Subject: Hot wire foam cutters for our training centres

Dear design office,

We run the state's building-trade training centres and buy by open tender. We want a CNC hot wire cutter for expanded polystyrene, 200 machines a year. Trainees will cut cornices, column casings and tapered roof insulation on it.

It must take a block 1800 mm long, 1100 mm wide and 1100 mm high, on a table rated for 150 kg. The outlines on the two sides of a block may lie up to 200 mm apart, along the table or in height. Cut faces should lie within 1 mm of the drawing. Between cuts, wire and block should pass each other at 35 mm/s or more. The mounting at each end of the wire must hold a 45 N pull, and nothing may sink when the power fails.

Our rooms allow 3.0 x 1.7 m of floor and 2.5 m of height. The table surface should be no higher than 800 mm, and the machine no heavier than 260 kg. Each place has a 230 V socket, from which the machine may draw 550 W, and a computer with USB. The air carries foam beads and dust; the rooms have fume extraction.

One stop button must cut both movement and heat, and the earthing must follow EN 60204-1. A trainee should be able to replace a broken wire from a supply kept on the machine. We accept each machine against these figures, and we must be able to buy wearing parts from more than one source.

We know that you are a machine-building shop of fewer than 50 people. You have told us that you do not make moulds or dies for such numbers, and that you cannot mill anything longer than 1.5 m.

Regards,
Purchasing, Training Centres

## Design

**What the block asks of the wire**

A block 1100 mm wide needs a wire that spans the whole table, with both holders outside it. I make the table 2600 x 1200 mm and the heated wire 1324 mm long. Outlines 200 mm apart on an 1100 mm block put its ends 200 x 1324 / 1100 = 241 mm apart, which lengthens it to √(1324² + 241²) = 1346 mm. A fixed wire would have to stretch by 1.6%, so one end must give.

The hard load case is 45 N along the wire with the wire at its highest. The foam itself is light, so the 150 kg on the table is a separate case for the deck.

**Move the wire and leave the block still**

Pushing a 1.8 m block through a fixed wire takes 3.6 m of floor, and we have 3.0 m. So the table stands still and the wire travels.

A portal with an overhead beam would be stiffer, but the beam keeps both sides level along the table, and the brief wants the wire's ends to part in that direction too. I choose two open towers, each with its own X drive and its own lift. The price is that they lean towards each other under the wire's pull.

**A frame with a gap along each side**

A welded frame of 80 x 40 x 3 steel tube weighs 5.2 kg/m. The 40 x 80 slotted aluminium profile weighs about 2.6 kg/m, and table and towers take 23.5 m of it, so steel would add some 61 kg and break the mass limit. Nor could we mill a 2.5 m weldment flat. The frame is therefore sawn 6063 profile, bolted through tapped cores.

Each tower is pulled by a belt inside the table, through a 42 mm gap between the side panel's top edge (588 mm above the floor) and the upper beam (630 mm). A full middle leg would block it. The middle legs are stubs under the lower beams, and six uprights 420 mm from the centre line prop three of the five bearers from inside.

**Rails that stop a tower from tipping**

The wire reaches 1295 mm above the upper rail, so 45 N tips the tower with 58 N m. A single round shaft cannot resist this, because the block turns on it. Two supported 20 mm shafts, 495 mm apart, take it with 118 N on the lower one and 118 + 45 = 163 N on the upper one. Each tower has four open ball-bushing blocks with wipers against the beads.

The rail's screw holes are 30 mm apart across its foot and the standard slots 40 mm. A profile with slots at 30 mm would need a die, so each rail is screwed to a drilled aluminium bar of 45 x 10 mm, and the bar to the side beam's slot. The four bars cost 13 kg and 20 mm of width.

**Pulling a tower along**

A tower with its carriage weighs about 23 kg by estimate. Accelerating it at 0.5 m/s² takes 12 N; I allow another 40 N for the blocks' seals. A 1.5 N m stepper directly on the belt pulley, which feeds 100 mm a turn, would give 85 N and move 0.5 mm a step, too coarse for a 1 mm tolerance. A 20:60 belt stage brings this to 33.3 mm a turn, 0.17 mm a step and 254 N peak (1.5 x 2π x 0.9 / 0.0333), or 135 N in running.

The long belt is steel-corded, 15 mm wide. With 250 N in each run it loads the 12 mm drive shaft with 500 N, 16 mm from the nearer bearing: about 36 MPa in bending. The X motors and their shafts stay on the frame, under the deck at the control end.

**Lifting a kilogram without a brake**

A carriage weighs about 1 kg. On a belt like the X drive's it would turn the motor with 10 N x 33.3 / 2π = 53 N mm, about what a stepper resists without current, and it could sink. A 16 x 5 ball screw brings this to 8 N mm, so there is no brake. At 42 mm/s the screw turns at 504 rpm.

The screw hangs in an angular-contact pair at the top. Its lower bearing can slide 1.2 mm each way, while 25 °C of warming lengthens 1.35 m of steel by 0.4 mm. A 12 mm miniature rail guides the carriage. Rail and screw share one 6063 base, 1365 mm long, which our router can mill.

**Keeping the wire tight, hot and in place**

The wire is nickel-chromium, 0.4 mm thick. Its 11.5 ohms take 3.1 A from 36 V, or 113 W at full duty. An extension spring of 0.56 N/mm on the near carriage holds 13 N cold and about 9 N hot. Parting the ends by 241 mm raises the hot pull to 9 + 0.56 x 22 = 21 N. The spring's anchor stands 153 mm above the pulley: at 138 mm the spring would meet the pulley at 42 N, and the 15 mm more bring this to 42 + 0.56 x 15 = 50 N.

The spare wire sits on an acetal spool on the far carriage. Disc springs brake it so that it slips at about 66 N (an estimate) and pays out wire if an axis stalls; the wire itself breaks at some 88 N (0.126 mm² x 700 N/mm²). Single disc springs in a row would press with 285 N and let the spool slip at about 33 N, short of the 45 N, so they are nested in three pairs, which press with 570 N. At each end a carbide eyelet in a brass rod locates the wire and feeds it current. The wire climbs 18 degrees to the eyelet, so it keeps pressing on it. A phenolic block insulates each live plate from its carriage.

**Cabinet and moving cables**

The cabinet sits in the control end, with lip seals at the door and filters on its vents. Two contactors in series feed both 36 V supplies, and the stop button drops both. Door, cabinet, inlet panel and frame have their own earth leads; each tower is earthed through its motor cable. Cables run in trays, then a drag chain to each tower, then up a post's slot. A coiled lead feeds each carriage.

**Making 200 a year without moulds**

Profiles, rail bars, arm angles and trays are sawn and drilled in jigs. Panels, cabinet and brackets are laser-cut and folded; only the cabinet's box, bezel and door are welded at their corners. Bearing plates, motor mounts and carriages are milled from 6061, and shafts, guide pulleys and spacers turned. Rails, screws, bearings, belts, motors, drivers and sensors are standard types with several makers.

**Order of assembly and service**

Slot nuts go into the beams before the ends close. Then come the frame, rails, wired cabinet, trays and panels, X drives, towers and cables. Deck and mat follow, and the wire is strung last. The mat is held by tape that peels, so the two deck boards lift off over the belts. For a new wire the trainee turns the spool by its rim, which takes about 66 x 40 / 50 = 53 N; drawing the thin wire off by hand against 66 N could cut the fingers. The wire is led under both pulleys and through both eyelets, and hooked to the spring.

**Check against the brief**

- Block size: met. The wire travels 2080 mm between the limit sensors, from 15 to 1247 mm above the mat, with 1300 mm between the wire plates. It cannot cut the lowest 15 mm, or 35 mm on the low side at the full taper, so a block lies on a scrap sheet 35 mm thick. Cutting its top at the full taper then takes the wire to 35 + 1100 + 20 = 1155 mm.
- 150 kg on the table: to be tested, spread as under a block.
- Outlines 200 mm apart: the spring allows the 241 mm between the wire's ends; the spool's slip is to be tested. A full spool slips earlier, so it is only part filled.
- Within 1 mm: to be tested. At 25 N the tower tops lean in by an estimated 1.5 mm (near) and 1.65 mm (far, whose rear post is slimmer). The lean lies along the wire, where the spring takes it up.
- 35 mm/s: met, 42 mm/s.
- 45 N at each wire end: to be tested. By estimate the spool slips at 33 x 570 / 285 = 66 N, and the wire spring meets its pulley at 50 N. The lean grows to about 3 mm.
- Nothing sinks: to be tested on the motors used.
- Room: met without the fence, about 2.7 x 1.5 m and 2.21 m high, while the cabinet door is shut. Open, it brings the length to 1711 + 1300 = 3011 mm: the door must become narrower, or the training centres must be asked whether its swing counts. Table surface: met, 726 mm.
- Mass: put at 218 kg, with 4 x 2.6 m x 1.2 kg/m = 13 kg for the bars under the rails; a sum by groups comes nearer 243 kg of the 260 kg; to be weighed. Not met with the fence: 2 m high round 3.0 x 1.7 m, at an estimated 4 kg/m², it weighs 2 x 9.4 x 4 = 75 kg, and even 218 + 75 = 293 kg is too much. It must stand on its own feet, and the training centres must be asked whether it then counts.
- 230 V and USB: met. 550 W: to be tested. Together the outputs could reach 350 + 104 + 36 = 490 W, which leaves little for losses: at 88% efficiency they would draw 557 W. So the controller turns the heat off during fast moves, when the motors draw most; 350 + 36 = 386 W then draw 439 W.
- Stop and earthing: the stop is wired as asked, to be tested on every machine. The earthing is not met yet: the parts of frame and towers are anodised, and the bare contact faces or toothed washers that must join them to the earthed end beam and lift motors aren't in the model yet. A single contactor would have no second one behind it if its contacts weld. With two in series the other still cuts the power, and the welded one's mirror contact blocks the start button.
- Beads and dust: to be tested. The X blocks have wipers and the cabinet has seals and filters, but lift screws, lift rails and belts run uncovered.
- Wire supply on the machine: met. One layer on the spool is 16 / 0.4 = 40 turns of 0.25 m, or 10 m, and a new wire takes less than 2 m. Wearing parts from several sources: met for the bought ones; the spool, guide pulleys and contact rods are our own. Their drawings go to the training centres with the first machines, so that others can make them. The two circuit boards are ours too, but do not wear.
- No moulds or dies, nothing milled over 1.5 m: met. The profiles are standard ones, and the 2.6 m bars under the rails are only sawn, drilled and tapped.

The towers run unguarded, and a marked zone keeps no hand off them or the hot wire. The machine needs a fence with a gate switch in the stop circuit; its room has to be worked out, and its mass breaks the limit.

**Open towers without a fence**

The model that follows doesn't have the fence yet, and that holds up its release.

design.py (build123d, millimetres) builds the pieces and their assembly, and ends with product, the parts list, where each made piece names the folder of its shop programs. Its other words: bodies: what moves as one, the first standing still; joins: how the copies of a body hold; joints: a tree, each at 0 in the pose drawn; stops: copies that meet at the end of a range; couples: gears, screws, belts and cables; springs: their two ends; cables: drawn only; order: each copy with the way it comes from, and how far; show: about six seconds of the product at work; bends: pressed aside as the other moves; carries: the load of its use; yearly: how many are made in a year; spec: the ratings, loads, sizes and flows of such a product; drives: what moves each axis; tools: tool points with their payload. Part 1 of 5:

FILE: design.py
"""CNC hot wire foam cutter: a fixed table, two travelling towers and a wire between their lift carriages."""
import math
from collections import namedtuple
from functools import cache

from build123d import *


UP, DOWN, FORE, AFT = (0, 0, 1), (0, 0, -1), (-1, 0, 0), (1, 0, 0)  # fore is the control end
NEAR, FAR = SIDES = (-1, 1)
BOTH = (-1, 1)
PITCH = {3: 0.5, 4: 0.7, 5: 0.8, 6: 1, 8: 1.25, 12: 1.75}
CLEAR = {3: 3.4, 4: 4.5, 5: 5.5, 6: 6.6, 8: 9}
LEAD_IN = 0.5
STANDING = (Align.CENTER, Align.CENTER, Align.MIN)

# One row of a hole table. A tapped hole has its major diameter and its thread's depth.
Bore = namedtuple("Bore", "at along d depth tapped reamed", defaults=(False, False))


def grid(xs, ys):
    return [(x, y) for x in xs for y in ys]


def corners(width, height):
    return grid((-width / 2, width / 2), (-height / 2, height / 2))


def row(count, pitch):
    return [(k - (count - 1) / 2) * pitch for k in range(count)]


def from_top(points, z, d, depth, tapped=False, reamed=False):
    return [Bore((x, y, z), DOWN, d, depth, tapped, reamed) for x, y in points]


def out(side):
    return (0, side, 0)


# ---- Slotted profile, light series 40 with 8 mm slots
CELL, PROFILE_R, PROFILE_WALL = 40, 2.5, 1.5
HALF, WIDE = CELL / 2, 2 * CELL
SLOT_MOUTH, SLOT_LIP, SLOT_WIDE, SLOT_SHOULDER, SLOT_DEEP = 8.2, 4.3, 20, 8.9, 13.5
SLOT_FLOOR = SLOT_WIDE - 2 * (SLOT_DEEP - SLOT_SHOULDER)
HOLLOW_X = HALF - SLOT_WIDE / 2 - PROFILE_WALL  # half the width of a wide profile's middle hollow
CORE_D, CORE_TAP, CORNER_VOID, VOID_R = 6.8, 22, 7, 0.5
KEY_HOLE, SINK = 6.5, {3: 6, 4: 8, 6: 11}  # way for a hexagon key; counterbores
CORES = (-HALF, HALF)
SLIM = 60  # profile 40 x 60, with one slot in each face

# ---- Table
LENGTH, WIDTH = 2600, 1200
END_X, SIDE_Y = LENGTH / 2, WIDTH / 2
UPPER_Z, LOWER_Z = 670, 210  # middles of the beams
FRAME_TOP, BAY_TOP, BAY_BOTTOM = UPPER_Z + CELL, UPPER_Z - CELL, LOWER_Z + CELL
SIDE_BEAM, END_BEAM, CROSS_BEAM = LENGTH - 2 * CELL, WIDTH - 2 * WIDE, WIDTH - 2 * CELL
FOOT_D, FOOT_CONE, FOOT_HEIGHT, FOOT_PLATE_Z, FOOT_PLATE_T = 80, 24, 100, 60, 4
WELD_NUT_H, WELD_NUT_HOLE = 10, 15  # DIN 929 M12, in the leg's middle hollow
LEG_Z = FOOT_PLATE_Z + FOOT_PLATE_T
LEG, STUB = BAY_TOP - LEG_Z, LOWER_Z - CELL - LEG_Z
CROSS_ZS = (LOWER_Z - HALF, UPPER_Z + HALF)
BEARER_XS = row(5, 430)
PROP_XS, PROP_Y, PROP = BEARER_XS[::2], 420, CROSS_ZS[1] - CROSS_ZS[0] - CELL
DECK_T, MAT_T, TAPE_T = 15, 1, 0.2
TABLE_TOP = FRAME_TOP + DECK_T + MAT_T
DECK_SCREWS = grid(row(3, 550), (HALF - SIDE_Y, SIDE_Y - HALF)) + [(x - LENGTH / 4, 0) for x in BEARER_XS[3:]]
DECK_SINK = 13.5  # ISO 10642 M6
END_TAPE, SIDE_TAPE, SIDE_TAPE_AT = (65, 110), (120, 55), grid((-1140, 170), SIDES)
BRACKET, BRACKET_W, BRACKET_T, BRACKET_HOLE = 40, 35, 5, 20

# ---- Panels and cable trays
PANEL_T, PANEL_FLANGE, SIDE_PANEL_H, FRONT_PANEL_W = 1, 30, 338, 286
LONG_BEND = 5  # inside radius of the side and rear panels, which are folded with a radius punch
PANEL_PLAY = 1  # a panel stands on the lower beam; at its other edges it has this gap, with a washer in it at each screw
SIDE_PANEL_W, REAR_PANEL_W, END_PANEL_H = SIDE_BEAM - 2 * PANEL_PLAY, END_BEAM - 2 * PANEL_PLAY, BAY_TOP - BAY_BOTTOM - PANEL_PLAY
FRONT_PANEL_Y, END_PANEL_Z = (REAR_PANEL_W - FRONT_PANEL_W) / 2, BAY_BOTTOM + END_PANEL_H / 2
STAY_XS, STAY_T, STAY_BEND, STAY_W, STAY_FOOT, STAY_HEAD, STAY_FLANGE, STAY_SCREW = row(2, 860), 4, 6, 45, 70, 28, 33, 22
STAY_H = CELL + SIDE_PANEL_H - PANEL_T  # from the lower beam's middle to the side panel's top flange
INLET_Y, INLET_Z, EARTH_Z, GLAND_HOLE = -280, 295, 550, 16.3
EARTH_PLATE, EARTH_PLATE_T, EARTH_PLATE_Y, EARTH_PLATE_SCREWS = (56, 24), 2, 350, ((-19, 0), (19, 0))
TRAY_FROM, TRAY_TO, TRAY_Z, TRAY_W, TRAY_H, TRAY_T, TRAY_SCREW = -900, 1180, 430, 70, 25, 2, 14  # stock channel
TRAY_X, TRAY_Y = (TRAY_FROM + TRAY_TO) / 2, PROP_Y + HALF + TRAY_W / 2
TIE_HOLE, TIE_HOLES = 5.5, grid(row(9, 250), row(2, 54))  # the cables are tied down through the tray's floor

# ---- X guides: SBR20 supported shafts and long open blocks
SHAFT_D, SHAFT_H, RAIL_W, RAIL_FLANGE = 20, 27, 45, 5
RAIL_XS, RAIL_ROWS = row(18, 150), row(2, 30)
BAR_T, BAR_GRIP, BAR_SCREW_XS = 10, 6.5, row(10, 260)  # a bar under each rail; its own screws lie sunk, clear of the side beam's ways for a key
RAIL_OFF = CELL - RAIL_W / 2  # from the beam's middle: the rail's foot is flush with the beam's edge
RAIL_Y, RAIL_ZS = SIDE_Y + BAR_T, (LOWER_Z - RAIL_OFF, UPPER_Z + RAIL_OFF)
BLOCK_L, BLOCK_W, BLOCK_H, BLOCK_FACE, BLOCK_PITCH, BUSH_D = 96, 48, 39, 50, 35, 32

# ---- Towers
TOWER_X, TOWER_W, POST_BOTTOM, POST_TOP = -350, 330, 160, 2100
POST, TIE = POST_TOP - POST_BOTTOM, TOWER_W - 2 * WIDE
TOWER_Y, TOWER_MID = RAIL_Y + BLOCK_FACE + HALF, TOWER_X + TOWER_W / 2
POST_XS = (TOWER_X + CELL, TOWER_X + TOWER_W - CELL)
STIFFENER_X = POST_XS[1] - CELL  # fore face of the rear posts
SLIM_X = STIFFENER_X + SLIM / 2  # the far tower's rear post is the slim one
POST_SLOT_XS = {NEAR: [x + c for x in POST_XS for c in CORES], FAR: [POST_XS[0] + c for c in CORES] + [SLIM_X]}
TIE_ZS = (365, POST_TOP - CELL)
ANGLE, ANGLE_T, ANGLE_POST_HOLE, ANGLE_ARM_HOLE = 80, 6, 55, 35
ARM_Z, ARM_T, ARM_BACK, ARM_NOSE, ARM_NOSE_W, TONGUE_W, TONGUE_Y = 604, 6, 22, 50, 22, 80, 460  # nose and tongue
ARM_SCREW_XS = [x - TOWER_MID for x in POST_SLOT_XS[NEAR]]
ANGLE_SCREWS = {s: [s * (x - TOWER_MID) for x in POST_SLOT_XS[s]] for s in SIDES}  # the angle is drilled to fit either tower
SADDLE_YS, SADDLE_WAY, SADDLE_T, SADDLE_SCREWS = (530, 612), (16, 6), 3, ((-15, 0), (15, 0))
OUTER_FACE, CABLE_SLOT_X, POST_AFT = TOWER_Y + HALF, TOWER_X + WIDE - HALF, TOWER_X + WIDE
LOWER_COVER, UPPER_COVER = (780, 1140), (1200, 2000)  # ends of the strips that shut the cables into their slot
BUFFER = 20
X_RANGE = (BUFFER + ARM_NOSE - SIDE_BEAM / 2 - TOWER_X, SIDE_BEAM / 2 - BUFFER - TOWER_W - TOWER_X)

# ---- NEMA 23 stepper
MOTOR_W, MOTOR_L, MOTOR_FLANGE, MOTOR_PILOT, MOTOR_SHAFT, MOTOR_SHAFT_L, MOTOR_PLUG = 56.4, 64, 5, 38.1, 8, 21, (34, 0, -12)
MOTOR_SCREWS, PILOT_SEAT, ROTOR_D = corners(47.14, 47.14), 38.2, 28
FLAT = 0.5  # depth of the flats under set screws

# ---- X drives: HTD 3M 20:60, then an HTD 5M belt on 20 teeth
DRIVE_X, BELT_Y, BELT_W, BELT_T, SHORT_BELT_T = 1205, 538, 15, 1.65, 1.2
MOTOR_TEETH, WHEEL_TEETH, BELT_TEETH, BELT_PITCH = 20, 60, 20, 5
MOTOR_PULLEY_D, WHEEL_D, BELT_PULLEY_D, PULLEY_HUB, PULLEY_L = 18.3, 56.5, 30.7, 8, 26
PULLEY_MID = (PULLEY_HUB + PULLEY_L) / 2
DRIVE_Z, MOTOR_DROP = ARM_Z - BELT_T - BELT_PULLEY_D / 2, 88
PLATE_W, PLATE_T, PLATE_R = 80, 10, 5
PLATE_Y = SIDE_Y - CELL  # the beam's inner face
DRIVE_PLATE, MOTOR_PLATE, IDLER_PLATE = (-55, 116), (-125, 42), (-20, 116)  # lower and upper edge, from the shaft
MOTOR_SLIDE, PILOT_SLOT, MOTOR_WASHER = 8, 38.5, (9, 4.3, 0.8)  # the motor slides to fit and tension the short belt
PILLAR_D, PILLAR_L, PILLARS = 12, 62, grid((-31, 31), (-45, 33))
SPIGOT_D, SPIGOT_L, SPIGOT_PLAY = 9, 3.5, 0.03  # the pillars' ends centre the two bearing plates on each other
HANGER_SCREWS = grid((-25, 25), [UPPER_Z + c - DRIVE_Z for c in CORES])
X_MOTOR_Y = PLATE_Y - 2 * PLATE_T - PILLAR_L
SHORT_BELT_Y = X_MOTOR_Y + 3 + PULLEY_MID
DRIVE_SHAFT_D, DRIVE_SHAFT_PLAY, DRIVE_FLAT_L, JOURNAL_L = 12, 0.02, 32, 8.1  # 0.2 of end float
Bearing = namedtuple("Bearing", "bore ring outside width")
B6000, B6900, B625, B7001_PAIR = Bearing(10, 15.1, 26, 8), Bearing(10, 13.8, 22, 6), Bearing(5, 8.5, 16, 5), Bearing(12, 17.5, 28, 16)
PRESS = 0.01  # a pressed outer ring is so much larger than its N7 seat
IDLER_L = 20
IDLER_SPACER = (14, 8.4, PLATE_Y - PLATE_T - BELT_Y - IDLER_L / 2)  # outside, bore, length
JACK_W, JACK_H, JACK_GAP, JACK_SCREW = 20, 60, 10, 40
CLAMP_W, CLAMP_T, CLAMP_SCREWS = 40, 10, corners(56, 28)
CHAIN_Y, CHAIN_X, CHAIN_D, CHAIN_END, CHAIN_SCREWS = 485, TOWER_MID + sum(X_RANGE) / 2, 22, (20, 44, 28), ((0, -17), (0, 17))

# ---- Lift modules: MGN12H guide and SFU1605 ball screw; depths count from the guide post's fore face
BASE_T, BASE_SEAT, BASE_BOTTOM, BASE_SCREW_IN, BASE_SCREW_YS = 16, 15, 735, 8, (-7, 7)
DOWEL_D, DOWEL_L, DOWEL_IN, DOWEL_PLAY, DOWEL_YS = 4, 16, 9, 0.02, (-15, 15)
BASE = POST_TOP - BASE_BOTTOM
GUIDE_W, GUIDE_H, GUIDE_L, GUIDE_Z, GUIDE_GRIP, GUIDE_PLAY = 12, 8, 1325, 740, 3.5, 0.05
GUIDE_HOLES = [GUIDE_L / 2 + z for z in row(53, 25)]
SLIDER_W, SLIDER_L, SLIDER_H, SLIDER_SCREWS, SLIDER_DROP = 27, 45.4, 13, corners(20, 20), 52
SCREW_OUT, SCREW_D, SCREW_LEAD = 45, 16, 5
SCREW_X = TOWER_X - SCREW_OUT
NUT_D, NUT_L, NUT_FLANGE, NUT_FLATS, NUT_FLANGE_T, NUT_CIRCLE = 28, 32, 48, 40, 10, 38
NUT_SCREWS = corners(*[NUT_CIRCLE * math.cos(math.radians(45))] * 2)
CLEAT_W, CLEAT_H, CLEAT_T, CLEAT_ROWS = 45, 60, 3, (-21, 21)
CLEAT_ZS = {NEAR: (960, 1355, 1945), FAR: (960, 1510, 1945)}
MOUNT_W, MOUNT_H, MOUNT_Z, MOUNT_R, LUG_T = 56, 56, 2088, 3, 10
LUG_Z = POST_TOP - MOUNT_Z
MOUNT_ROOM, MOUNT_NECK, MOUNT_FLOOR, PILOT_DEEP = 32, 24, 19, 2
CAP_W, CAP_T, CAP_SCREWS, SEAT_RELIEF = 50, 5, corners(38, 38), 20
THRUST_PROUD = 0.5  # the thrust pair stands out of its seat, so that the cap clamps its outer rings
TAIL_FLOAT = 1.2  # the tail bearing is free to slide so far each way
THRUST_SEAT, TAIL_SEAT = B7001_PAIR.width - THRUST_PROUD, B6900.width + 2 * TAIL_FLOAT
LOCK_NUT_H, COUPLING_D, COUPLING_L, COUPLING_Z, COUPLING_SCREWS, SCREW_TIP, SCREW_TIP_D = 8, 25, 25, 25, (5, 18), 34, 10
END_PLATE_L, END_PLATE_W, END_PLATE_T, END_RELIEF = 68, 50, 10, 17
RING_D, RING_BORE, RING_H = 28, 18, 6  # buffer rings
CARRIAGE_TOP, CARRIAGE_H, CARRIAGE_W, CARRIAGE_T, CARRIAGE_R, SCREW_WAY = 2064, 75, 50, 39, 2, 18
CARRIAGE_BACK = BASE_SEAT + SLIDER_H
CARRIAGE_AXIS, SLIDER_GRIP = SCREW_OUT - CARRIAGE_BACK, 5
Y_RANGE = (BASE_BOTTOM + RING_H + CARRIAGE_H - CARRIAGE_TOP, MOUNT_Z - THRUST_PROUD - CAP_T - RING_H - NUT_FLANGE_T - CARRIAGE_TOP)
FLAG_T, FLAG_L, FLAG_W, FLAG_TAB, FLAG_DROP, FLAG_OUT, FLAG_SCREWS = 1.5, 40, 30, 17, 28, 20, (37, 53)

# ---- M12 inductive limit sensors and their brackets
SENSOR_D, SENSOR_L, SENSOR_TIP, SENSOR_REACH, SENSOR_H = 12, 55, 8, 24, 14
HOLDER_T, HOLDER_L, HOLDER_W, HOLDER_H, HOLDER_SCREWS = 1.5, 23, 44, 25, ((14, -16), (14, 16))
HOLDER_BACK = HOLDER_SCREWS[0][0]
HOLDER_X = TOWER_X + HALF - HOLDER_BACK  # the upright face of a bracket on the guide post
LIFT_SENSOR_ZS = (782, 2044)  # the flag reaches their middles 9 before the buffers
X_SENSOR_XS = (TOWER_MID + X_RANGE[0] - TONGUE_W / 2 + 10, TOWER_MID + X_RANGE[1] + TONGUE_W / 2 - 10)

# ---- Wire heads; places on the wire plate are (outboard, up) from the insulator's middle
INSULATOR_H, INSULATOR_T, INSULATOR_GRIP, INSULATOR_SCREWS = 72, 20, 8, ((-18, 0), (18, 0))
HEAD_Z, HEAD_X = CARRIAGE_TOP - INSULATOR_H / 2, TOWER_X - CARRIAGE_BACK - CARRIAGE_T - INSULATOR_T
HEAD_T, HEAD_ACROSS, HEAD_UP, HEAD_SCREWS = 4, (-30, 52), (-62, 122), corners(36, 30)
ANCHOR_AT, PULLEY_AT, WIRE_OFF, WIRE_D = (36, 102), (36, -51), 14, 0.4
SHEAVE_D, SHEAVE_W, SHEAVE_ROOT, SHEAVE_RELIEF = 32, 8, 26, 13
SHEAVE_SPACER = (8, 5.2, WIRE_OFF + SHEAVE_W / 2 - B625.width)
VEE_ANGLE, VEE_ROOT_R = 60, 0.5  # the pulley's groove centres the wire
ROD_AT, ROD_D, ROD_L = (-18, -48), 8, 18
# The wire rises by 18 degrees from the pulley to an eyelet in the contact rod, so it bears on the eyelet at any taper
EYELET_D, EYELET_L, EYELET_BORE, EYELET_PRESS, TRUMPET_R = 4, 6, 0.5, 0.02, 8
ANCHOR_D, ANCHOR_L, ANCHOR_ROOT, ANCHOR_HEAD, GROOVE_W = 12, 18, 7.7, 20, 2
SPRING_D, SPRING_WIRE, SPRING_L, SPRING_NECK = 10, 1.1, 72, 11
SPOOL_D, SPOOL_CORE, SPOOL_FLANGE, SPOOL_HUB, SPOOL_HUB_L, SPOOL_L, SPOOL_BORE = 100, 80, 4, 30, 1, 25, 6.2
SPOOL_EYE = 2  # the wire's end is hooked through the flange
SPOOL_RECESS, SPOOL_POCKET = (13, 2.5), (20, 14.5)  # diameter and depth, for the axle's nut and for the disc springs
FRICTION_WASHER, SPOOL_WASHER = (SPOOL_HUB, SPOOL_RECESS[0], 1), (18, 6.4, 1.6)
DISC_SPRING, DISCS, DISC_FITTED = (18, 6.2, 1.2), 3, 1.54  # each is a nested pair of 0.6 thick springs
LEAD_D, LEAD_OFF, LEAD_BEND, LEAD_OUT = 4, 3.5, 12, 62  # the coil hangs straight, outboard of flag and sensors
COIL_D, COIL_WIRE, COIL_TURNS, BOOT_L = 18, 6, 36, 28
CLIP_W, CLIP_T, CLIP_REACH = 10, 1, 10
RING_LUG_D, RING_LUG_T, RING_LUG_BARREL, RING_LUG_DIP = 8, 0.8, (9, 19), 20
LEAD_BRACKET_Z, LEAD_BRACKET_H, LEAD_CLIP_H = 1295, 30, 23
LOWER_TAIL_END, UPPER_TAIL_END, UPPER_TAIL_UP = HALF + LEAD_CLIP_H - CLIP_W / 2, PULLEY_AT[0] - CLIP_W / 2, PULLEY_AT[1] - CLIP_REACH
CONNECTOR_Z, CONNECTOR_L, CONNECTOR_W = 1252, 32, 10

# ---- Cabinet; places on door and back plate are (to the right, up) from their middles, seen from the operator
CABINET_Z, CABINET_T, DOOR_T, WELD_GAP = 430, 1.5, 2, 0.2
BEZEL_W, BEZEL_H, BEZEL_RIM = 500, 400, 12
BOX_W, BOX_H, BOX_DEEP = 460, 360, 180
DOOR_W, DOOR_H, DOOR_RIM, DOOR_GAP, PIVOT_IN, PIVOT_DEEP = 430, 340, 24, 2, 16, 15
FACE_X = -END_X - BEZEL_RIM
BOX_BACK = FACE_X + CABINET_T + BOX_DEEP
PIVOT_Y = DOOR_W / 2 - PIVOT_IN
PIVOT_SCREW, PIVOT_DOG, PIVOT_HOLE, PIVOT_WASHER = 12, (5.5, 4), 5.8, (12, 6, 0.5)  # the door turns on two dog points
PIVOT_BLOCK_T, STRIKE_W, STRIKE_H, STRIKE_T = 8, 21.5, 350, 2  # welded into the box
INSIDE_Y, INSIDE_Z = BOX_W / 2 - CABINET_T, BOX_H / 2 - CABINET_T
SEAL_FOOT, SEAL_DEEP, LONG_SEAL = 5, 6, DOOR_W - 2 * PIVOT_IN  # lips behind the bezel shut the door's gap
DOOR_SWING = round(2 * math.degrees(math.atan2(PIVOT_IN + DOOR_GAP, PIVOT_DEEP)))  # until its face meets the bezel
BOX_SCREW_X, BOX_SCREW_YS = CELL + BRACKET_HOLE - END_X, (-120, 120)
CABINET_SPACER = (16, CLEAR[6], BAY_TOP - CABINET_Z - BOX_H / 2)
DUCT_Y, DUCT_L, DUCT_W, DUCT_DEEP, DUCT_T, DUCT_SLOT, DUCT_PITCH = 22, 350, 25, 100, 1.5, 8, 12.5
DUCT_SCREWS, LID_SKIRT, LID_BARB = ((-140, 0), (140, 0)), 4, 0.5
GROMMET_X, GROMMET_Z, GROMMET_HOLE, BOX_GLAND_X = -1227, CABINET_Z + DUCT_Y, 38, -1225
GROMMET_WAYS = list(zip((6, 6, 4, 3, 3, 3, 3, 2.5), grid(row(4, -7), row(2, 9))))  # each cable is gripped in a hole of its own size
USB_AT, BUTTON_HOLE = (-1232, 195), 22.5  # IEC 60947-5-1 mounting hole; the computer's socket is in the cabinet's floor
VENT_L, VENT_W, VENT_ROWS, VENT_ZS, VENT_FILTER = 50, 4, row(6, 10), (-90, 120), (66, 3)
METER_AT, METER_FACE, METER_CUT, METER_STUDS = (-142, 96), (74, 46), (54, 38), ((-32, 0), (32, 0))
SELECTOR_AT, START_AT, STOP_AT, KNOB_AT = CONTROLS = [(x, 90) for x in (-60, 0, 60, 120)]
LEGEND_T, LEGEND_W, LEGEND_UP, LEGEND_DOWN, STOP_DISC, BUTTON_DEEP = 1, 32, 34, 16, 60, 45
LOCK_AT, LOCK_DEEP, CAM_T, CAM_W, CAM_L, CAM_SQUARE, DOOR_STUD = (175, 0), DOOR_RIM + STRIKE_T + 1, 4, 18, 42, 7, (-140, -20)
CAM_SCREW, CAM_WASHER_D, CAM_WASHER_T = 10, 12, 1  # the screw's captive washer covers the cam's square hole
BOX_STUD = (-1245, 385)  # x and z in the near wall
LOOM_D, LOOM_OFF, DOOR_CLAMP, WALL_CLAMP, LOOP_Y = 12, 8, (-180, 0), (-1268, 410), -80  # the door's leads loop between two clamps
BACK_W, BACK_H, BACK_T, BACK_OFF, BACK_SCREWS = 410, 320, 2, 10, corners(390, 300)
BACK_X = BOX_BACK - BACK_OFF - BACK_T
DRIVER, DRIVER_AT, DRIVER_SCREWS = (34, 118, 76), [(x, 97) for x in (160, 115, -160, -115)], ((0, -56), (0, 56))
SUPPLY, SUPPLY_AT, SUPPLY_SCREWS = (215, 30, 115), ((-65, -143), (-65, -101)), ((-75, 0), (75, 0))
HAT_AT, HAT_L, HAT_SCREWS = (80, -38), 200, ((-82, 0), (82, 0))  # EN 60715 top-hat rail 35 x 7.5
HAT_W, HAT_H = 35, 7.5
RAIL_UNITS = {"Control supply": (0, (35, 90, 55)), "Second contactor": (45, (45, 77, 80)), "Contactor": (95, (45, 77, 80)), "Breaker": (141, (36, 82, 70)), "Earth block": (170, (14, 56, 40))}
FILTER, FILTER_AT, FILTER_SCREWS = (40, 76, 30), (-44, -38), ((0, -33), (0, 33))
BOARD_T, BOARD_OFF, BOARD_HOLE = 1.6, 8, 3.2
STANDOFF_D, CLINCH_D = {3: 4.2, 4: 7.1}, {4: 5.4, 5: 6.4, 6: 8.7}  # holes of self-clinching standoffs and nuts
MOTION_BOARD, MOTION_AT, MOTION_SCREWS = (150, 110), (0, 97), corners(140, 100)
HEAT_BOARD, HEAT_AT, HEAT_SCREWS = (110, 76), (-125, -38), corners(100, 66)
STEP_SOCKETS = [(x, 48) for x in (52, 32, -52, -32)]
LIMIT_SOCKETS = grid((68, -68), (27, 11, -5, -21))
MOTION_SOCKETS = {"supply": (52, -47), "run": (30, -48), "heat": (-45, -48), "usb": (0, 50)}
HEAT_SOCKETS = {"supply": (30, -30), "wire": (-30, -30), "meter": (0, -30), "motion": (32, 31), "knob": (-30, 31), "switch": (2, 31)}


# ---- Hole tables. A profile lies along Z about its middle, its wide side along X.
def core_taps(length, cores=CORES):
    return [Bore((x, 0, e * length / 2), (0, 0, -e), 8, CORE_TAP, True) for e in BOTH for x in cores]


def flange_holes(width, height, left=(), right=(), bottom=(), top=(), up=HALF, d=CLEAR[5], t=PANEL_T):
    return ([Bore((e * width / 2, y, up), (-e, 0, 0), d, t) for e, ys in zip(BOTH, (left, right)) for y in ys]
            + [Bore((x, e * height / 2, up), (0, -e, 0), d, t) for e, xs in zip(BOTH, (bottom, top)) for x in xs])


def post_holes(width, slot):
    """The X blocks' bolts through one slot, and ways for the key to the ties' screws."""
    bolts = [z - POST_MID for z in BLOCK_BOLT_ZS]
    return ([Bore((slot, e * HALF, z), (0, -e, 0), SINK[6], SLOT_LIP) for z in bolts for e in BOTH] + [Bore((slot, HALF, z), (0, -1, 0), CLEAR[6], CELL) for z in bolts]
            + [Bore((width / 2, 0, z + c - POST_MID), FORE, KEY_HOLE, width) for z in TIE_ZS for c in CORES])


def tray_holes(side):
    """Screws in the inner wall, ways for their key in the outer one; chain end and cable ties in the floor."""
    return ([Bore((x - TRAY_X, e * TRAY_W / 2, TRAY_SCREW), out(-e), d, TRAY_T) for e, d in ((-side, CLEAR[5]), (side, KEY_HOLE)) for x in PROP_XS]
            + [Bore((x + CHAIN_X - TRAY_X, y + side * (CHAIN_Y - TRAY_Y), 0), UP, CLEAR[4], TRAY_T) for x, y in CHAIN_SCREWS]
            + [Bore((x, y, 0), UP, TIE_HOLE, TRAY_T) for x, y in TIE_HOLES])


POST_MID, LEG_MID, BASE_MID = POST_BOTTOM + POST / 2, LEG_Z + LEG / 2, BASE_BOTTOM + BASE / 2
BLOCK_BOLT_ZS = [z + dz for z in RAIL_ZS for dz in row(2, BLOCK_PITCH)]
BASE_SCREWS = [(SCREW_OUT - BASE_SCREW_IN, y) for y in BASE_SCREW_YS]
BASE_DOWELS = [(SCREW_OUT - BASE_SCREW_IN, y) for y in DOWEL_YS]
GUIDE_SCREWS = GUIDE_HOLES[::4]
BACK_NUTS = [(x + u, y + v) for places, screws in ((DRIVER_AT, DRIVER_SCREWS), ([HAT_AT], HAT_SCREWS), ([FILTER_AT], FILTER_SCREWS), ([(0, DUCT_Y)], DUCT_SCREWS))
             for x, y in places for u, v in screws]
SPIGOT_SEATS = from_top(PILLARS, PLATE_T, SPIGOT_D, SPIGOT_L + 1, reamed=True)
HOLES = {
    "Leg": core_taps(LEG)
    + [Bore((HALF, HALF, LOWER_Z + c - LEG_MID), (0, -1, 0), KEY_HOLE, CELL) for c in CORES]
    + [Bore((CELL, 0, LOWER_Z + c - LEG_MID), FORE, KEY_HOLE, WIDE) for c in CORES],
    "Stub leg": core_taps(STUB),
    "Side beam": core_taps(SIDE_BEAM)
    + [Bore((HALF, HALF, z), (0, -1, 0), KEY_HOLE, CELL) for z in BEARER_XS]
    + [Bore((CELL, 0, c), FORE, KEY_HOLE, WIDE) for c in CORES],
    "Upper end beam": [Bore((CELL, 0, e * (SIDE_Y - CELL) + c), FORE, KEY_HOLE, WIDE) for e in BOTH for c in CORES]
    + [Bore((c, HALF, e * (SIDE_Y - HALF)), (0, -1, 0), KEY_HOLE, CELL) for e in BOTH for c in CORES],
    "Lower end beam": core_taps(END_BEAM),
    "Rail bar": from_top(grid(RAIL_XS, RAIL_ROWS), BAR_T, 5, BAR_T, True)
    + from_top([(x, HALF - RAIL_OFF) for x in BAR_SCREW_XS], BAR_T, CLEAR[6], BAR_T)
    + from_top([(x, HALF - RAIL_OFF) for x in BAR_SCREW_XS], BAR_T, SINK[6], BAR_T - BAR_GRIP),
    "Cross beam": core_taps(CROSS_BEAM, [0]) + [Bore((HALF, 0, e * PROP_Y), FORE, KEY_HOLE, CELL) for e in BOTH],
    "Upright": core_taps(PROP, [0]),
    "Post": post_holes(WIDE, -HALF),
    "Slim post": post_holes(SLIM, 0),
    "Tie": core_taps(TIE),
    "Side panel": flange_holes(SIDE_PANEL_W, SIDE_PANEL_H, row(2, 240), row(2, 240), row(4, 600)),
    "Front panel": flange_holes(FRONT_PANEL_W, END_PANEL_H, right=row(2, 240), bottom=[-60], top=[-60]),
    "Inlet panel": flange_holes(FRONT_PANEL_W, END_PANEL_H, left=row(2, 240), bottom=[60], top=[60]),
    "Rear panel": flange_holes(REAR_PANEL_W, END_PANEL_H, [0], [0], row(2, 500), row(2, 500)),
    "Panel stay": [Bore((0, c, STAY_SCREW), AFT, CLEAR[6], STAY_T) for c in CORES] + [Bore((-HALF, STAY_H, STAY_SCREW), (0, -1, 0), CLEAR[5], STAY_T)],
    "Near tray": tray_holes(NEAR),
    "Far tray": tray_holes(FAR),
    "Arm angle": [Bore((0, ANGLE_POST_HOLE, z), AFT, CLEAR[6], ANGLE_T) for z in sorted({*ANGLE_SCREWS[NEAR], *ANGLE_SCREWS[FAR]})]
    + [Bore((ANGLE_ARM_HOLE, 0, z), (0, 1, 0), CLEAR[5], ANGLE_T) for z in ARM_SCREW_XS],
    "Drive arm": from_top(grid(ARM_SCREW_XS, [-ANGLE_ARM_HOLE]) + [(x, y + BELT_Y - TOWER_Y + HALF) for x, y in CLAMP_SCREWS], ARM_T, 5, ARM_T, True)
    + from_top([(x, y - TOWER_Y + HALF) for y in SADDLE_YS for x, _ in SADDLE_SCREWS], ARM_T, 4, ARM_T, True),
    "Drive plate": from_top(PILLARS + HANGER_SCREWS, PLATE_T, CLEAR[6], PLATE_T) + SPIGOT_SEATS,
    "Motor plate": from_top(PILLARS, PLATE_T, CLEAR[6], PLATE_T) + SPIGOT_SEATS,
    "Idler plate": from_top(HANGER_SCREWS, PLATE_T, CLEAR[6], PLATE_T) + from_top([(0, 0)], PLATE_T, 8, PLATE_T, True),
    "Jack block": from_top(grid([0], CORES), PLATE_T, CLEAR[6], PLATE_T) + [Bore((JACK_W / 2, 0, PLATE_T / 2), FORE, 5, JACK_W, True)],
    "Pillar": [Bore((0, 0, 0), UP, 6, 16, True), Bore((0, 0, PILLAR_L + 2 * SPIGOT_L), DOWN, 6, 16, True)],
    "Lift base": [Bore((-BASE_SCREW_IN, y, e * BASE / 2), (0, 0, -e), 5, 12, True) for e in BOTH for y in BASE_SCREW_YS]
    + [Bore((-BASE_SCREW_IN, y, e * BASE / 2), (0, 0, -e), DOWEL_D - DOWEL_PLAY, DOWEL_IN + 2, reamed=True) for e in BOTH for y in DOWEL_YS]
    + [Bore((-BASE_SEAT, 0, GUIDE_Z + z - BASE_MID), AFT, 3, 8, True) for z in GUIDE_SCREWS]
    + [Bore((-BASE_SCREW_IN, e * HALF, z + dz - BASE_MID), (0, -e, 0), 4, 8.5, True) for e in BOTH for z in sorted({*CLEAT_ZS[NEAR], *CLEAT_ZS[FAR]}) for dz in CLEAT_ROWS],
    "Motor mount": from_top(MOTOR_SCREWS, MOUNT_H, 4, 9, True) + [Bore((x, y, LUG_Z), UP, CLEAR[5], LUG_T) for x, y in BASE_SCREWS]
    + [Bore((x, y, LUG_Z), UP, DOWEL_D + DOWEL_PLAY, LUG_T, reamed=True) for x, y in BASE_DOWELS]
    + [Bore((x, y, 0), UP, 4, 12, True) for x, y in CAP_SCREWS] + [Bore((MOUNT_W / 2, 0, COUPLING_Z + z), FORE, KEY_HOLE, 14) for z in COUPLING_SCREWS],
    "End plate": from_top(BASE_SCREWS, END_PLATE_T, CLEAR[5], END_PLATE_T) + from_top(BASE_DOWELS, END_PLATE_T, DOWEL_D + DOWEL_PLAY, END_PLATE_T, reamed=True),
    "Carriage": from_top([(x, y - SLIDER_DROP) for x, y in SLIDER_SCREWS], CARRIAGE_T, SINK[3], CARRIAGE_T - SLIDER_GRIP)
    + [Bore((x, y - SLIDER_DROP, 0), UP, CLEAR[3], SLIDER_GRIP + 1) for x, y in SLIDER_SCREWS]
    + from_top([(x, y - INSULATOR_H / 2) for x, y in INSULATOR_SCREWS], CARRIAGE_T, 4, 10, True)
    + [Bore((x, 0, CARRIAGE_AXIS + z), (0, -1, 0), 5, 12, True) for x, z in NUT_SCREWS if z > 0]
    + [Bore((e * NUT_CIRCLE / 2, 0, CARRIAGE_AXIS), (0, -1, 0), 5, 12, True) for e in BOTH]
    + [Bore((e * CARRIAGE_W / 2, -FLAG_DROP, u - CARRIAGE_BACK), (-e, 0, 0), 3, 6, True) for e in BOTH for u in FLAG_SCREWS],
    "Insulator": from_top(INSULATOR_SCREWS, INSULATOR_T, CLEAR[4], INSULATOR_T) + from_top(INSULATOR_SCREWS, INSULATOR_T, SINK[4], INSULATOR_T - INSULATOR_GRIP)
    + from_top(HEAD_SCREWS, INSULATOR_T, 5, 13.5, True),
    "Contact rod": [Bore((0, 0, 0), UP, 4, 7, True), Bore((0, ROD_D / 2, WIRE_OFF), (0, -1, 0), EYELET_D - EYELET_PRESS, ROD_D, reamed=True)],
    "Spring anchor": [Bore((0, 0, 0), UP, 6, 8, True)],
    "Spool": from_top([(SPOOL_CORE / 2 + SPOOL_EYE, 0)], SPOOL_L, SPOOL_EYE, SPOOL_FLANGE),
    "Pivot block": from_top([(0, 0)], PIVOT_BLOCK_T, 8, PIVOT_BLOCK_T, True),
}


# ---- Features that many pieces share
def at(point, z=UP, x=None):
    return Plane(origin=point, z_dir=z, x_dir=x).location


def disc(d, z0, z1, points=((0, 0),), mode=Mode.ADD):
    with Locations(*[(x, y, z0) for x, y in points]):
        Cylinder(d / 2, z1 - z0, align=STANDING, mode=mode)


def hole(d, z0, z1, points=((0, 0),)):
    disc(d, z0, z1, points, Mode.SUBTRACT)


def block(width, height, z0, z1, points=((0, 0),), mode=Mode.ADD):
    with Locations(*[(x, y, z0) for x, y in points]):
        Box(width, height, z1 - z0, align=STANDING, mode=mode)


def plate(across, along, radius, z0, z1):
    """A rectangle with round corners; each size is a width about the origin, or its two edges."""
    (x0, x1), (y0, y1) = [size if isinstance(size, tuple) else (-size / 2, size / 2) for size in (across, along)]
    with BuildSketch(Plane.XY.offset(z0)) as outline:
        with Locations(((x0 + x1) / 2, (y0 + y1) / 2)):
            RectangleRounded(x1 - x0, y1 - y0, radius)
    extrude(outline.sketch, z1 - z0)


def tap_drill(size):
    return CORE_D if size == 8 else round(size - PITCH[size], 2)


def drill(holes):
    """Cuts a hole table. Tapped holes are drilled three pitches past their thread."""
    cuts = {}
    for h in holes:
        cuts.setdefault((h.d, h.depth), []).append(at(h.at, h.along))
        if h.tapped:
            cuts.setdefault((tap_drill(h.d), h.depth + 3 * PITCH[h.d]), []).append(at(h.at, h.along))
    for (d, depth), places in cuts.items():
        with Locations(*places):
            Cylinder(d / 2, depth, align=STANDING, mode=Mode.SUBTRACT)


def seat(d, depth, mouth, along=DOWN):
    """A bore with a lead-in at its mouth."""
    with Locations(at(mouth, along)):
        Cylinder(d / 2, depth, align=STANDING, mode=Mode.SUBTRACT)
        Cone(d / 2 + LEAD_IN, d / 2, LEAD_IN, align=STANDING, mode=Mode.SUBTRACT)


def turned(*points):
    """Revolves an outline of (diameter, z) about Z."""
    with BuildSketch(Plane.XZ) as outline:
        Polygon(*[(d / 2, z) for d, z in points], align=None)
    revolve(outline.sketch, Axis.Z)


def hexagon(flats, z0, z1, mode=Mode.ADD):
    with BuildSketch(Plane.XY.offset(z0)) as outline:
        RegularPolygon(flats / 2, 6, major_radius=False)
    extrude(outline.sketch, z1 - z0, mode=mode)


def flange(start, inward, run, high, t, radius):
    """A flange with its bend, along the edge of a sheet on z = 0."""
    bend, along = radius + t, (inward[1], -inward[0], 0)
    with BuildSketch(Plane((*start, 0), x_dir=(*inward, 0), z_dir=along)) as section:
        with BuildLine():
            Polyline((0, bend), (0, high), (t, high), (t, bend))
            RadiusArc((t, bend), (bend, t), -radius)
            Line((bend, t), (bend, 0))
            RadiusArc((bend, 0), (0, bend), bend)
        make_face()
    extrude(section.sketch, run, dir=along)


def folded(width, height, t, left=0, right=0, bottom=0, top=0, middle=(0, 0), radius=None):
    """A sheet on z = 0 with flanges of the given heights folded up, and a relief where two meet."""
    radius = radius or t
    bend, relief = radius + t, radius + 2 * t
    x0, x1, y0, y1 = middle[0] - width / 2, middle[0] + width / 2, middle[1] - height / 2, middle[1] + height / 2

    def inset(by):
        return x0 + by * bool(left), x1 - by * bool(right), y0 + by * bool(bottom), y1 - by * bool(top)

    a, b, c, d = inset(bend)
    with BuildSketch() as web:
        Polygon((a, c), (b, c), (b, d), (a, d), align=None)
        for (x, first), (y, second) in grid(((x0, left), (x1, right)), ((y0, bottom), (y1, top))):
            if first and second:
                with Locations((x, y)):
                    Rectangle(2 * relief, 2 * relief, mode=Mode.SUBTRACT)
    extrude(web.sketch, t)
    a, b, c, d = inset(relief)
    for high, start, inward, run in ((left, (x0, d), (1, 0), d - c), (right, (x1, c), (-1, 0), d - c), (bottom, (a, y0), (0, 1), b - a), (top, (b, y1), (0, -1), b - a)):
        if high:
            flange(start, inward, run, high, t, radius)


def pan(width, height, t, deep):
    """A sheet folded up all round, whose walls meet edge to edge for an outside corner weld."""
    folded(width, height, t, *[deep] * 4)
    block(t, height - 2 * (t + WELD_GAP), 2 * t, deep, grid(row(2, width - t), [0]))
    block(width - 2 * (t + WELD_GAP), t, 2 * t, deep, grid([0], row(2, height - t)))


def slot_outline():
    flank = [(SLOT_MOUTH / 2, 0), (SLOT_MOUTH / 2, SLOT_LIP), (SLOT_WIDE / 2, SLOT_LIP), (SLOT_WIDE / 2, SLOT_SHOULDER), (SLOT_FLOOR / 2, SLOT_DEEP)]
    return flank + [(-x, y) for x, y in reversed(flank)]


@cache
def slotted_section(width):
    cores = row(width // CELL, CELL)
    void = CORNER_VOID + width % CELL / 2
    mouths = [Location((x, -HALF), 0) for x in cores] + [Location((x, HALF), 180) for x in cores] + [Location((e * width / 2, 0), e * 90) for e in BOTH]
    with BuildSketch() as section:
        RectangleRounded(width, CELL, PROFILE_R)
        with Locations(*mouths):
            Polygon(*slot_outline(), align=None, mode=Mode.SUBTRACT)
        with Locations(*grid(cores, [0])):
            Circle(CORE_D / 2, mode=Mode.SUBTRACT)
        with Locations(*corners(width - 2 * PROFILE_WALL - void, CELL - 2 * PROFILE_WALL - CORNER_VOID)):
            RectangleRounded(void, CORNER_VOID, VOID_R, mode=Mode.SUBTRACT)
        if width == WIDE:
            quarter = [(SLOT_DEEP, SLOT_FLOOR / 2), (HOLLOW_X, SLOT_FLOOR / 2 + SLOT_DEEP - HOLLOW_X), (HOLLOW_X, HALF - PROFILE_WALL)]
            half = [(x, -y) for x, y in reversed(quarter)] + quarter
            Polygon(*half, *[(-x, -y) for x, y in half], align=None, mode=Mode.SUBTRACT)
        if width == SLIM:
            quarter = [(SLIM / 2 - SLOT_DEEP - PROFILE_WALL, SLOT_WIDE / 2), (HALF - SLOT_SHOULDER, SLOT_WIDE / 2), (HALF - SLOT_DEEP, SLOT_FLOOR / 2)]
            with PolarLocations(0, 2):
                Polygon(*[(x, -y) for x, y in reversed(quarter)], *quarter, align=None, mode=Mode.SUBTRACT)
    return section.sketch


def profile(name, length, section):
    with BuildPart() as piece:
        extrude(section.moved(Pos(0, 0, -length / 2)), length)
        drill(HOLES[name])
    return piece.part


def spacer(outside, bore, length):
    with BuildPart() as piece:
        disc(outside, 0, length)
        chamfer(piece.edges().filter_by(GeomType.CIRCLE), 0.3)
        hole(bore, 0, length)
    return piece.part


# ---- Made pieces: table
def make_leg():
    return profile("Leg", LEG, slotted_section(WIDE))


def make_stub_leg():
    return profile("Stub leg", STUB, slotted_section(WIDE))


def make_side_beam():
    return profile("Side beam", SIDE_BEAM, slotted_section(WIDE))


def make_rail_bar():
    # Flat bar 45 x 10 between beam and rail: the rail's holes lie 30 apart, the profile's slots 40.
    with BuildPart() as piece:
        block(LENGTH, RAIL_W, 0, BAR_T)
        drill(HOLES["Rail bar"])
    return piece.part


def make_upper_end_beam():
    return profile("Upper end beam", WIDTH, slotted_section(WIDE))


def make_lower_end_beam():
    return profile("Lower end beam", END_BEAM, slotted_section(WIDE))


def make_cross_beam():
    return profile("Cross beam", CROSS_BEAM, slotted_section(CELL))


def make_upright():
    return profile("Upright", PROP, slotted_section(CELL))


def make_foot_plate():
    with BuildPart() as piece:
        plate(WIDE, CELL, PROFILE_R, 0, FOOT_PLATE_T)
        hole(CLEAR[8], 0, FOOT_PLATE_T, grid(CORES, [0]))
        hole(WELD_NUT_HOLE, 0, FOOT_PLATE_T)
    return piece.part


def make_deck_board():
    # Two boards meet on the middle bearer, under the mat
    with BuildPart() as piece:
        block(LENGTH / 2, WIDTH, 0, DECK_T)
        with Locations(*[(x, y, DECK_T) for x, y in DECK_SCREWS]):
            CounterSinkHole(CLEAR[6] / 2, DECK_SINK / 2, counter_sink_angle=90)
    return piece.part


def make_deck_mat():
    with BuildPart() as piece:
        plate(LENGTH, WIDTH, 2, 0, MAT_T)
    return piece.part


def make_side_panel():
    with BuildPart() as piece:
        folded(SIDE_PANEL_W, SIDE_PANEL_H, PANEL_T, *[PANEL_FLANGE] * 4, radius=LONG_BEND)
        drill(HOLES["Side panel"] + flange_holes(SIDE_PANEL_W, SIDE_PANEL_H, top=STAY_XS, d=CLINCH_D[5]))
    return piece.part


def make_panel_stay():
    # It stands on the lower beam's inner face and holds the side panel's top flange, clear of belt and tray.
    bend, foot, head = STAY_BEND + STAY_T, STAY_FOOT / 2, STAY_HEAD / 2
    with BuildPart() as piece:
        with BuildSketch():
            Polygon((bend, -foot), (STAY_W, -foot), (STAY_W, foot), (head - HALF, STAY_H - 2 * bend), (head - HALF, STAY_H - bend),
                    (-head - HALF, STAY_H - bend), (-head - HALF, STAY_H - 2 * bend), (bend, foot + bend), align=None)
        extrude(amount=STAY_T)
        flange((0, foot), (1, 0), STAY_FOOT, STAY_FLANGE, STAY_T, STAY_BEND)
        flange((head - HALF, STAY_H), (0, -1), STAY_HEAD, STAY_FLANGE, STAY_T, STAY_BEND)
        drill(HOLES["Panel stay"])
    return piece.part


def make_front_panel():
    with BuildPart() as piece:
        folded(FRONT_PANEL_W, END_PANEL_H, PANEL_T, right=PANEL_FLANGE, bottom=PANEL_FLANGE, top=PANEL_FLANGE)
        drill(HOLES["Front panel"])
    return piece.part


def make_inlet_panel():
    with BuildPart() as piece:
        folded(FRONT_PANEL_W, END_PANEL_H, PANEL_T, left=PANEL_FLANGE, bottom=PANEL_FLANGE, top=PANEL_FLANGE)
        drill(HOLES["Inlet panel"])
        hole(GLAND_HOLE, 0, PANEL_T, [(INLET_Y + FRONT_PANEL_Y, INLET_Z - END_PANEL_Z)])
        hole(CLEAR[5], 0, PANEL_T, [(INLET_Y + FRONT_PANEL_Y, EARTH_Z - END_PANEL_Z)])
    return piece.part


def make_rear_panel():
    with BuildPart() as piece:
        folded(REAR_PANEL_W, END_PANEL_H, PANEL_T, *[PANEL_FLANGE] * 4, radius=LONG_BEND)
        drill(HOLES["Rear panel"])
    return piece.part


def make_earth_plate():
    # It bridges a slot of the lower end beam, whose anodising is scraped off there, and carries the frame's M5 earth stud.
    with BuildPart() as piece:
        plate(*EARTH_PLATE, 3, 0, EARTH_PLATE_T)
        hole(CLEAR[5], 0, EARTH_PLATE_T, EARTH_PLATE_SCREWS)
        hole(5, 0, EARTH_PLATE_T)
    return piece.part


def tray(name):
    with BuildPart() as piece:
        block(TRAY_TO - TRAY_FROM, TRAY_W, 0, TRAY_H)
        block(TRAY_TO - TRAY_FROM, TRAY_W - 2 * TRAY_T, TRAY_T, TRAY_H, mode=Mode.SUBTRACT)
        drill(HOLES[name])
    return piece.part


def make_near_tray():
    return tray("Near tray")


def make_far_tray():
    return tray("Far tray")


# ---- Made pieces: X drives
def make_drive_plate():
    with BuildPart() as piece:
        plate(PLATE_W, DRIVE_PLATE, PLATE_R, 0, PLATE_T)
        hole(SEAT_RELIEF, 0, PLATE_T)
        seat(B6000.outside - PRESS, B6000.width, (0, 0, PLATE_T))  # bearing 6000, N7
        drill(HOLES["Drive plate"])
    return piece.part


def make_motor_plate():
    with BuildPart() as piece:
        plate(PLATE_W, MOTOR_PLATE, PLATE_R, 0, PLATE_T)
        hole(SEAT_RELIEF, 0, PLATE_T)
        seat(B6000.outside - PRESS, B6000.width, (0, 0, PLATE_T))  # bearing 6000, N7
        with BuildSketch():  # NEMA 23 pilot and screws
            with Locations((0, -MOTOR_DROP)):
                SlotCenterToCenter(MOTOR_SLIDE, PILOT_SLOT, rotation=90)
                with Locations(*MOTOR_SCREWS):
                    SlotCenterToCenter(MOTOR_SLIDE, CLEAR[4], rotation=90)
        extrude(amount=PLATE_T, mode=Mode.SUBTRACT)
        drill(HOLES["Motor plate"])
    return piece.part


def make_idler_plate():
    with BuildPart() as piece:
        plate(PLATE_W, IDLER_PLATE, PLATE_R, 0, PLATE_T)
        drill(HOLES["Idler plate"])
    return piece.part


def make_jack_block():
    with BuildPart() as piece:
        block(JACK_W, JACK_H, 0, PLATE_T)
        drill(HOLES["Jack block"])
    return piece.part


def make_pillar():
    with BuildPart() as piece:
        disc(SPIGOT_D - SPIGOT_PLAY, 0, PILLAR_L + 2 * SPIGOT_L)
        chamfer(piece.edges().filter_by(GeomType.CIRCLE), LEAD_IN)
        disc(PILLAR_D, SPIGOT_L, SPIGOT_L + PILLAR_L)
        drill(HOLES["Pillar"])
    return piece.part


def make_drive_shaft():
    with BuildPart() as piece:
        disc(B6000.bore, 0, PILLAR_L + 2 * B6000.width)  # bearings 6000, j5
        chamfer(piece.edges().filter_by(GeomType.CIRCLE), LEAD_IN)
        disc(DRIVE_SHAFT_D - DRIVE_SHAFT_PLAY, JOURNAL_L, PILLAR_L + 2 * B6000.width - JOURNAL_L)
        middle = B6000.width + PILLAR_L / 2
        block(2 * FLAT, DRIVE_SHAFT_D, middle - DRIVE_FLAT_L / 2, middle + DRIVE_FLAT_L / 2, [(DRIVE_SHAFT_D / 2, 0)], Mode.SUBTRACT)
    return piece.part

def make_idler_spacer():
    return spacer(*IDLER_SPACER)


# ---- Made pieces: towers
def make_post():
    return profile("Post", POST, slotted_section(WIDE))


def make_slim_post():
    return profile("Slim post", POST, slotted_section(SLIM))


def make_tie():
    return profile("Tie", TIE, slotted_section(WIDE))


def make_arm_angle():
    with BuildPart() as piece:
        with BuildSketch():
            Polygon((0, 0), (ANGLE, 0), (ANGLE, ANGLE_T), (ANGLE_T, ANGLE_T), (ANGLE_T, ANGLE), (0, ANGLE), align=None)
        extrude(amount=TOWER_W / 2, both=True)
        drill(HOLES["Arm angle"])
    return piece.part


def make_drive_arm():
    wing, tongue, reach = TOWER_W / 2, TONGUE_W / 2, TONGUE_Y - TOWER_Y + HALF
    edge = ANGLE + BAR_T  # far enough in to cover the buffers
    with BuildPart() as piece:
        with BuildSketch() as outline:
            Polygon((wing, -ARM_BACK), (-wing, -ARM_BACK), (-wing, ARM_NOSE_W - edge), (-wing - ARM_NOSE, ARM_NOSE_W - edge), (-wing - ARM_NOSE, -edge),
                    (-tongue, -edge), (-tongue, reach), (tongue, reach), (tongue, -edge), (wing, -edge), align=None)
            fillet(outline.vertices(), 3)
        extrude(amount=ARM_T)
        hole(CLEAR[5], 0, ARM_T, [(x, y + CHAIN_Y - TOWER_Y + HALF) for x, y in CHAIN_SCREWS])
        drill(HOLES["Drive arm"])
    return piece.part


def make_lift_base():
    # Flat bar 40 x 16; the rail's seat and both ends are milled in one set-up, square to each other.
    with BuildPart() as piece:
        plate((-BASE_T, 0), CELL, 1, -BASE / 2, BASE / 2)
        block(2 * (BASE_T - BASE_SEAT), GUIDE_W + GUIDE_PLAY, -BASE / 2, BASE / 2, [(-BASE_T, 0)], Mode.SUBTRACT)  # MGN12 rail
        drill(HOLES["Lift base"])
    return piece.part


def make_lift_cleat():
    with BuildPart() as piece:
        plate((-BASE_SEAT, CLEAT_W - BASE_SEAT), CLEAT_H, 2, 0, CLEAT_T)
        hole(CLEAR[4], 0, CLEAT_T, grid([-BASE_SCREW_IN], CLEAT_ROWS))
        hole(CLEAR[5], 0, CLEAT_T, grid([HALF], CLEAT_ROWS))
    return piece.part


def make_motor_mount():
    with BuildPart() as piece:
        plate(MOUNT_W, MOUNT_W, MOUNT_R, 0, MOUNT_H)
        plate((-MOUNT_W / 2, SCREW_OUT), MOUNT_W, MOUNT_R, LUG_Z, LUG_Z + LUG_T)
        hole(MOUNT_NECK, 0, MOUNT_H)
        hole(MOUNT_ROOM, MOUNT_FLOOR, MOUNT_H)
        seat(PILOT_SEAT, PILOT_DEEP, (0, 0, MOUNT_H))  # NEMA 23 pilot, 0.1 of play
        seat(B7001_PAIR.outside, THRUST_SEAT, (0, 0, 0), UP)  # two bearings 7001, H7
        drill(HOLES["Motor mount"])
    return piece.part


def make_bearing_cap():
    with BuildPart() as piece:
        plate(CAP_W, CAP_W, 5, 0, CAP_T)
        hole(SEAT_RELIEF, 0, CAP_T)
        hole(CLEAR[4], 0, CAP_T, CAP_SCREWS)
    return piece.part


def make_end_plate():
    with BuildPart() as piece:
        plate((SCREW_OUT - END_PLATE_L, SCREW_OUT), END_PLATE_W, MOUNT_R, 0, END_PLATE_T)
        hole(END_RELIEF, 0, END_PLATE_T)
        seat(B6900.outside, TAIL_SEAT, (0, 0, END_PLATE_T))  # bearing 6900, H7
        drill(HOLES["End plate"])
    return piece.part


def make_carriage():
    with BuildPart() as piece:
        plate(CARRIAGE_W, (-CARRIAGE_H, 0), CARRIAGE_R, 0, CARRIAGE_T)
        drill([Bore((0, 0, CARRIAGE_AXIS), (0, -1, 0), SCREW_WAY, CARRIAGE_H)])
        seat(NUT_D, NUT_L + 1, (0, 0, CARRIAGE_AXIS), (0, -1, 0))  # SFU1605 nut, 0.05 of play
        drill(HOLES["Carriage"])
    return piece.part


def make_flag():
    with BuildPart() as piece:
        folded(FLAG_L, FLAG_W, FLAG_T, left=FLAG_TAB, middle=(FLAG_L / 2, 0))
        hole(CLEAR[3], 0, FLAG_T, [(u - FLAG_OUT, 0) for u in FLAG_SCREWS])
    return piece.part


def slot_bracket(high, hole_h, hole_d):
    with BuildPart() as piece:
        folded(HOLDER_L, HOLDER_W, HOLDER_T, left=high, middle=(HOLDER_L / 2, 0))
        hole(CLEAR[5], 0, HOLDER_T, HOLDER_SCREWS)
        drill([Bore((0, 0, hole_h), AFT, hole_d, HOLDER_T)])
    return piece.part


def make_sensor_bracket():
    return slot_bracket(HOLDER_H, SENSOR_H, SENSOR_D + 0.4)


def make_lead_bracket():
    return slot_bracket(LEAD_BRACKET_H, LEAD_CLIP_H, CLEAR[5])


# ---- Made pieces: wire heads
def make_insulator():
    # The screws to the carriage lie sunk, and those of the live plate end blind.
    with BuildPart() as piece:
        plate(CARRIAGE_W, INSULATOR_H, CARRIAGE_R, 0, INSULATOR_T)
        drill(HOLES["Insulator"])
    return piece.part


def make_wire_plate():
    # It carries the current from the lead's lug to the contact rod: their seats are masked from the anodising.
    with BuildPart() as piece:
        plate(HEAD_ACROSS, HEAD_UP, 6, 0, HEAD_T)
        hole(CLEAR[4], 0, HEAD_T, [ROD_AT])
        hole(CLEAR[5], 0, HEAD_T, [*HEAD_SCREWS, PULLEY_AT])
        hole(CLEAR[6], 0, HEAD_T, [ANCHOR_AT])
    return piece.part


def groove(root, outside, middle, width=GROOVE_W):
    with BuildSketch(Plane.XY.offset(middle - width / 2)) as ring:
        Circle(outside / 2 + 1)
        Circle(root / 2, mode=Mode.SUBTRACT)
    extrude(ring.sketch, width, mode=Mode.SUBTRACT)


def vee_groove(root, outside, middle):
    flank = math.radians(VEE_ANGLE / 2)
    apex = root / 2 + VEE_ROOT_R - VEE_ROOT_R / math.sin(flank)
    rim = (outside / 2 + 1 - apex) * math.tan(flank)
    with BuildSketch(Plane.XZ) as section:
        Polygon((apex, middle), (outside / 2 + 1, middle - rim), (outside / 2 + 1, middle + rim), align=None)
        fillet(section.vertices().sort_by(Axis.X)[0], VEE_ROOT_R)
    revolve(section.sketch, Axis.Z, mode=Mode.SUBTRACT)


def make_guide_pulley():
    with BuildPart() as piece:
        disc(SHEAVE_D, 0, SHEAVE_W)
        chamfer(piece.edges().filter_by(GeomType.CIRCLE), LEAD_IN)
        vee_groove(SHEAVE_ROOT, SHEAVE_D, SHEAVE_W / 2)
        hole(SHEAVE_RELIEF, 0, SHEAVE_W)
        seat(B625.outside - PRESS, B625.width, (0, 0, SHEAVE_W))  # bearing 625, N7
    return piece.part


def make_pulley_spacer():
    return spacer(*SHEAVE_SPACER)


def make_contact_rod():
    # The carbide eyelet in its cross hole guides the wire and feeds it the current.
    with BuildPart() as piece:
        disc(ROD_D, 0, ROD_L)
        chamfer(piece.edges().filter_by(GeomType.CIRCLE), LEAD_IN)
        drill(HOLES["Contact rod"])
    return piece.part


def make_spring_anchor():
    with BuildPart() as piece:
        disc(ANCHOR_D, 0, ANCHOR_L)
        disc(ANCHOR_HEAD, WIRE_OFF + GROOVE_W / 2, ANCHOR_L)
        rims = piece.edges().filter_by(GeomType.CIRCLE).sort_by(Axis.Z)
        chamfer([rims[0], rims[-1]], LEAD_IN)
        groove(ANCHOR_ROOT, ANCHOR_D, WIRE_OFF)
        drill(HOLES["Spring anchor"])
    return piece.part


def make_spool():
    with BuildPart() as piece:
        disc(SPOOL_D, SPOOL_HUB_L, SPOOL_L)
        chamfer(piece.edges().filter_by(GeomType.CIRCLE), LEAD_IN)
        disc(SPOOL_HUB, 0, SPOOL_HUB_L)
        groove(SPOOL_CORE, SPOOL_D, (SPOOL_HUB_L + SPOOL_L) / 2, SPOOL_L - SPOOL_HUB_L - 2 * SPOOL_FLANGE)
        hole(SPOOL_BORE, 0, SPOOL_L)
        hole(SPOOL_RECESS[0], 0, SPOOL_RECESS[1])
        hole(SPOOL_POCKET[0], SPOOL_L - SPOOL_POCKET[1], SPOOL_L)
        drill(HOLES["Spool"])
    return piece.part
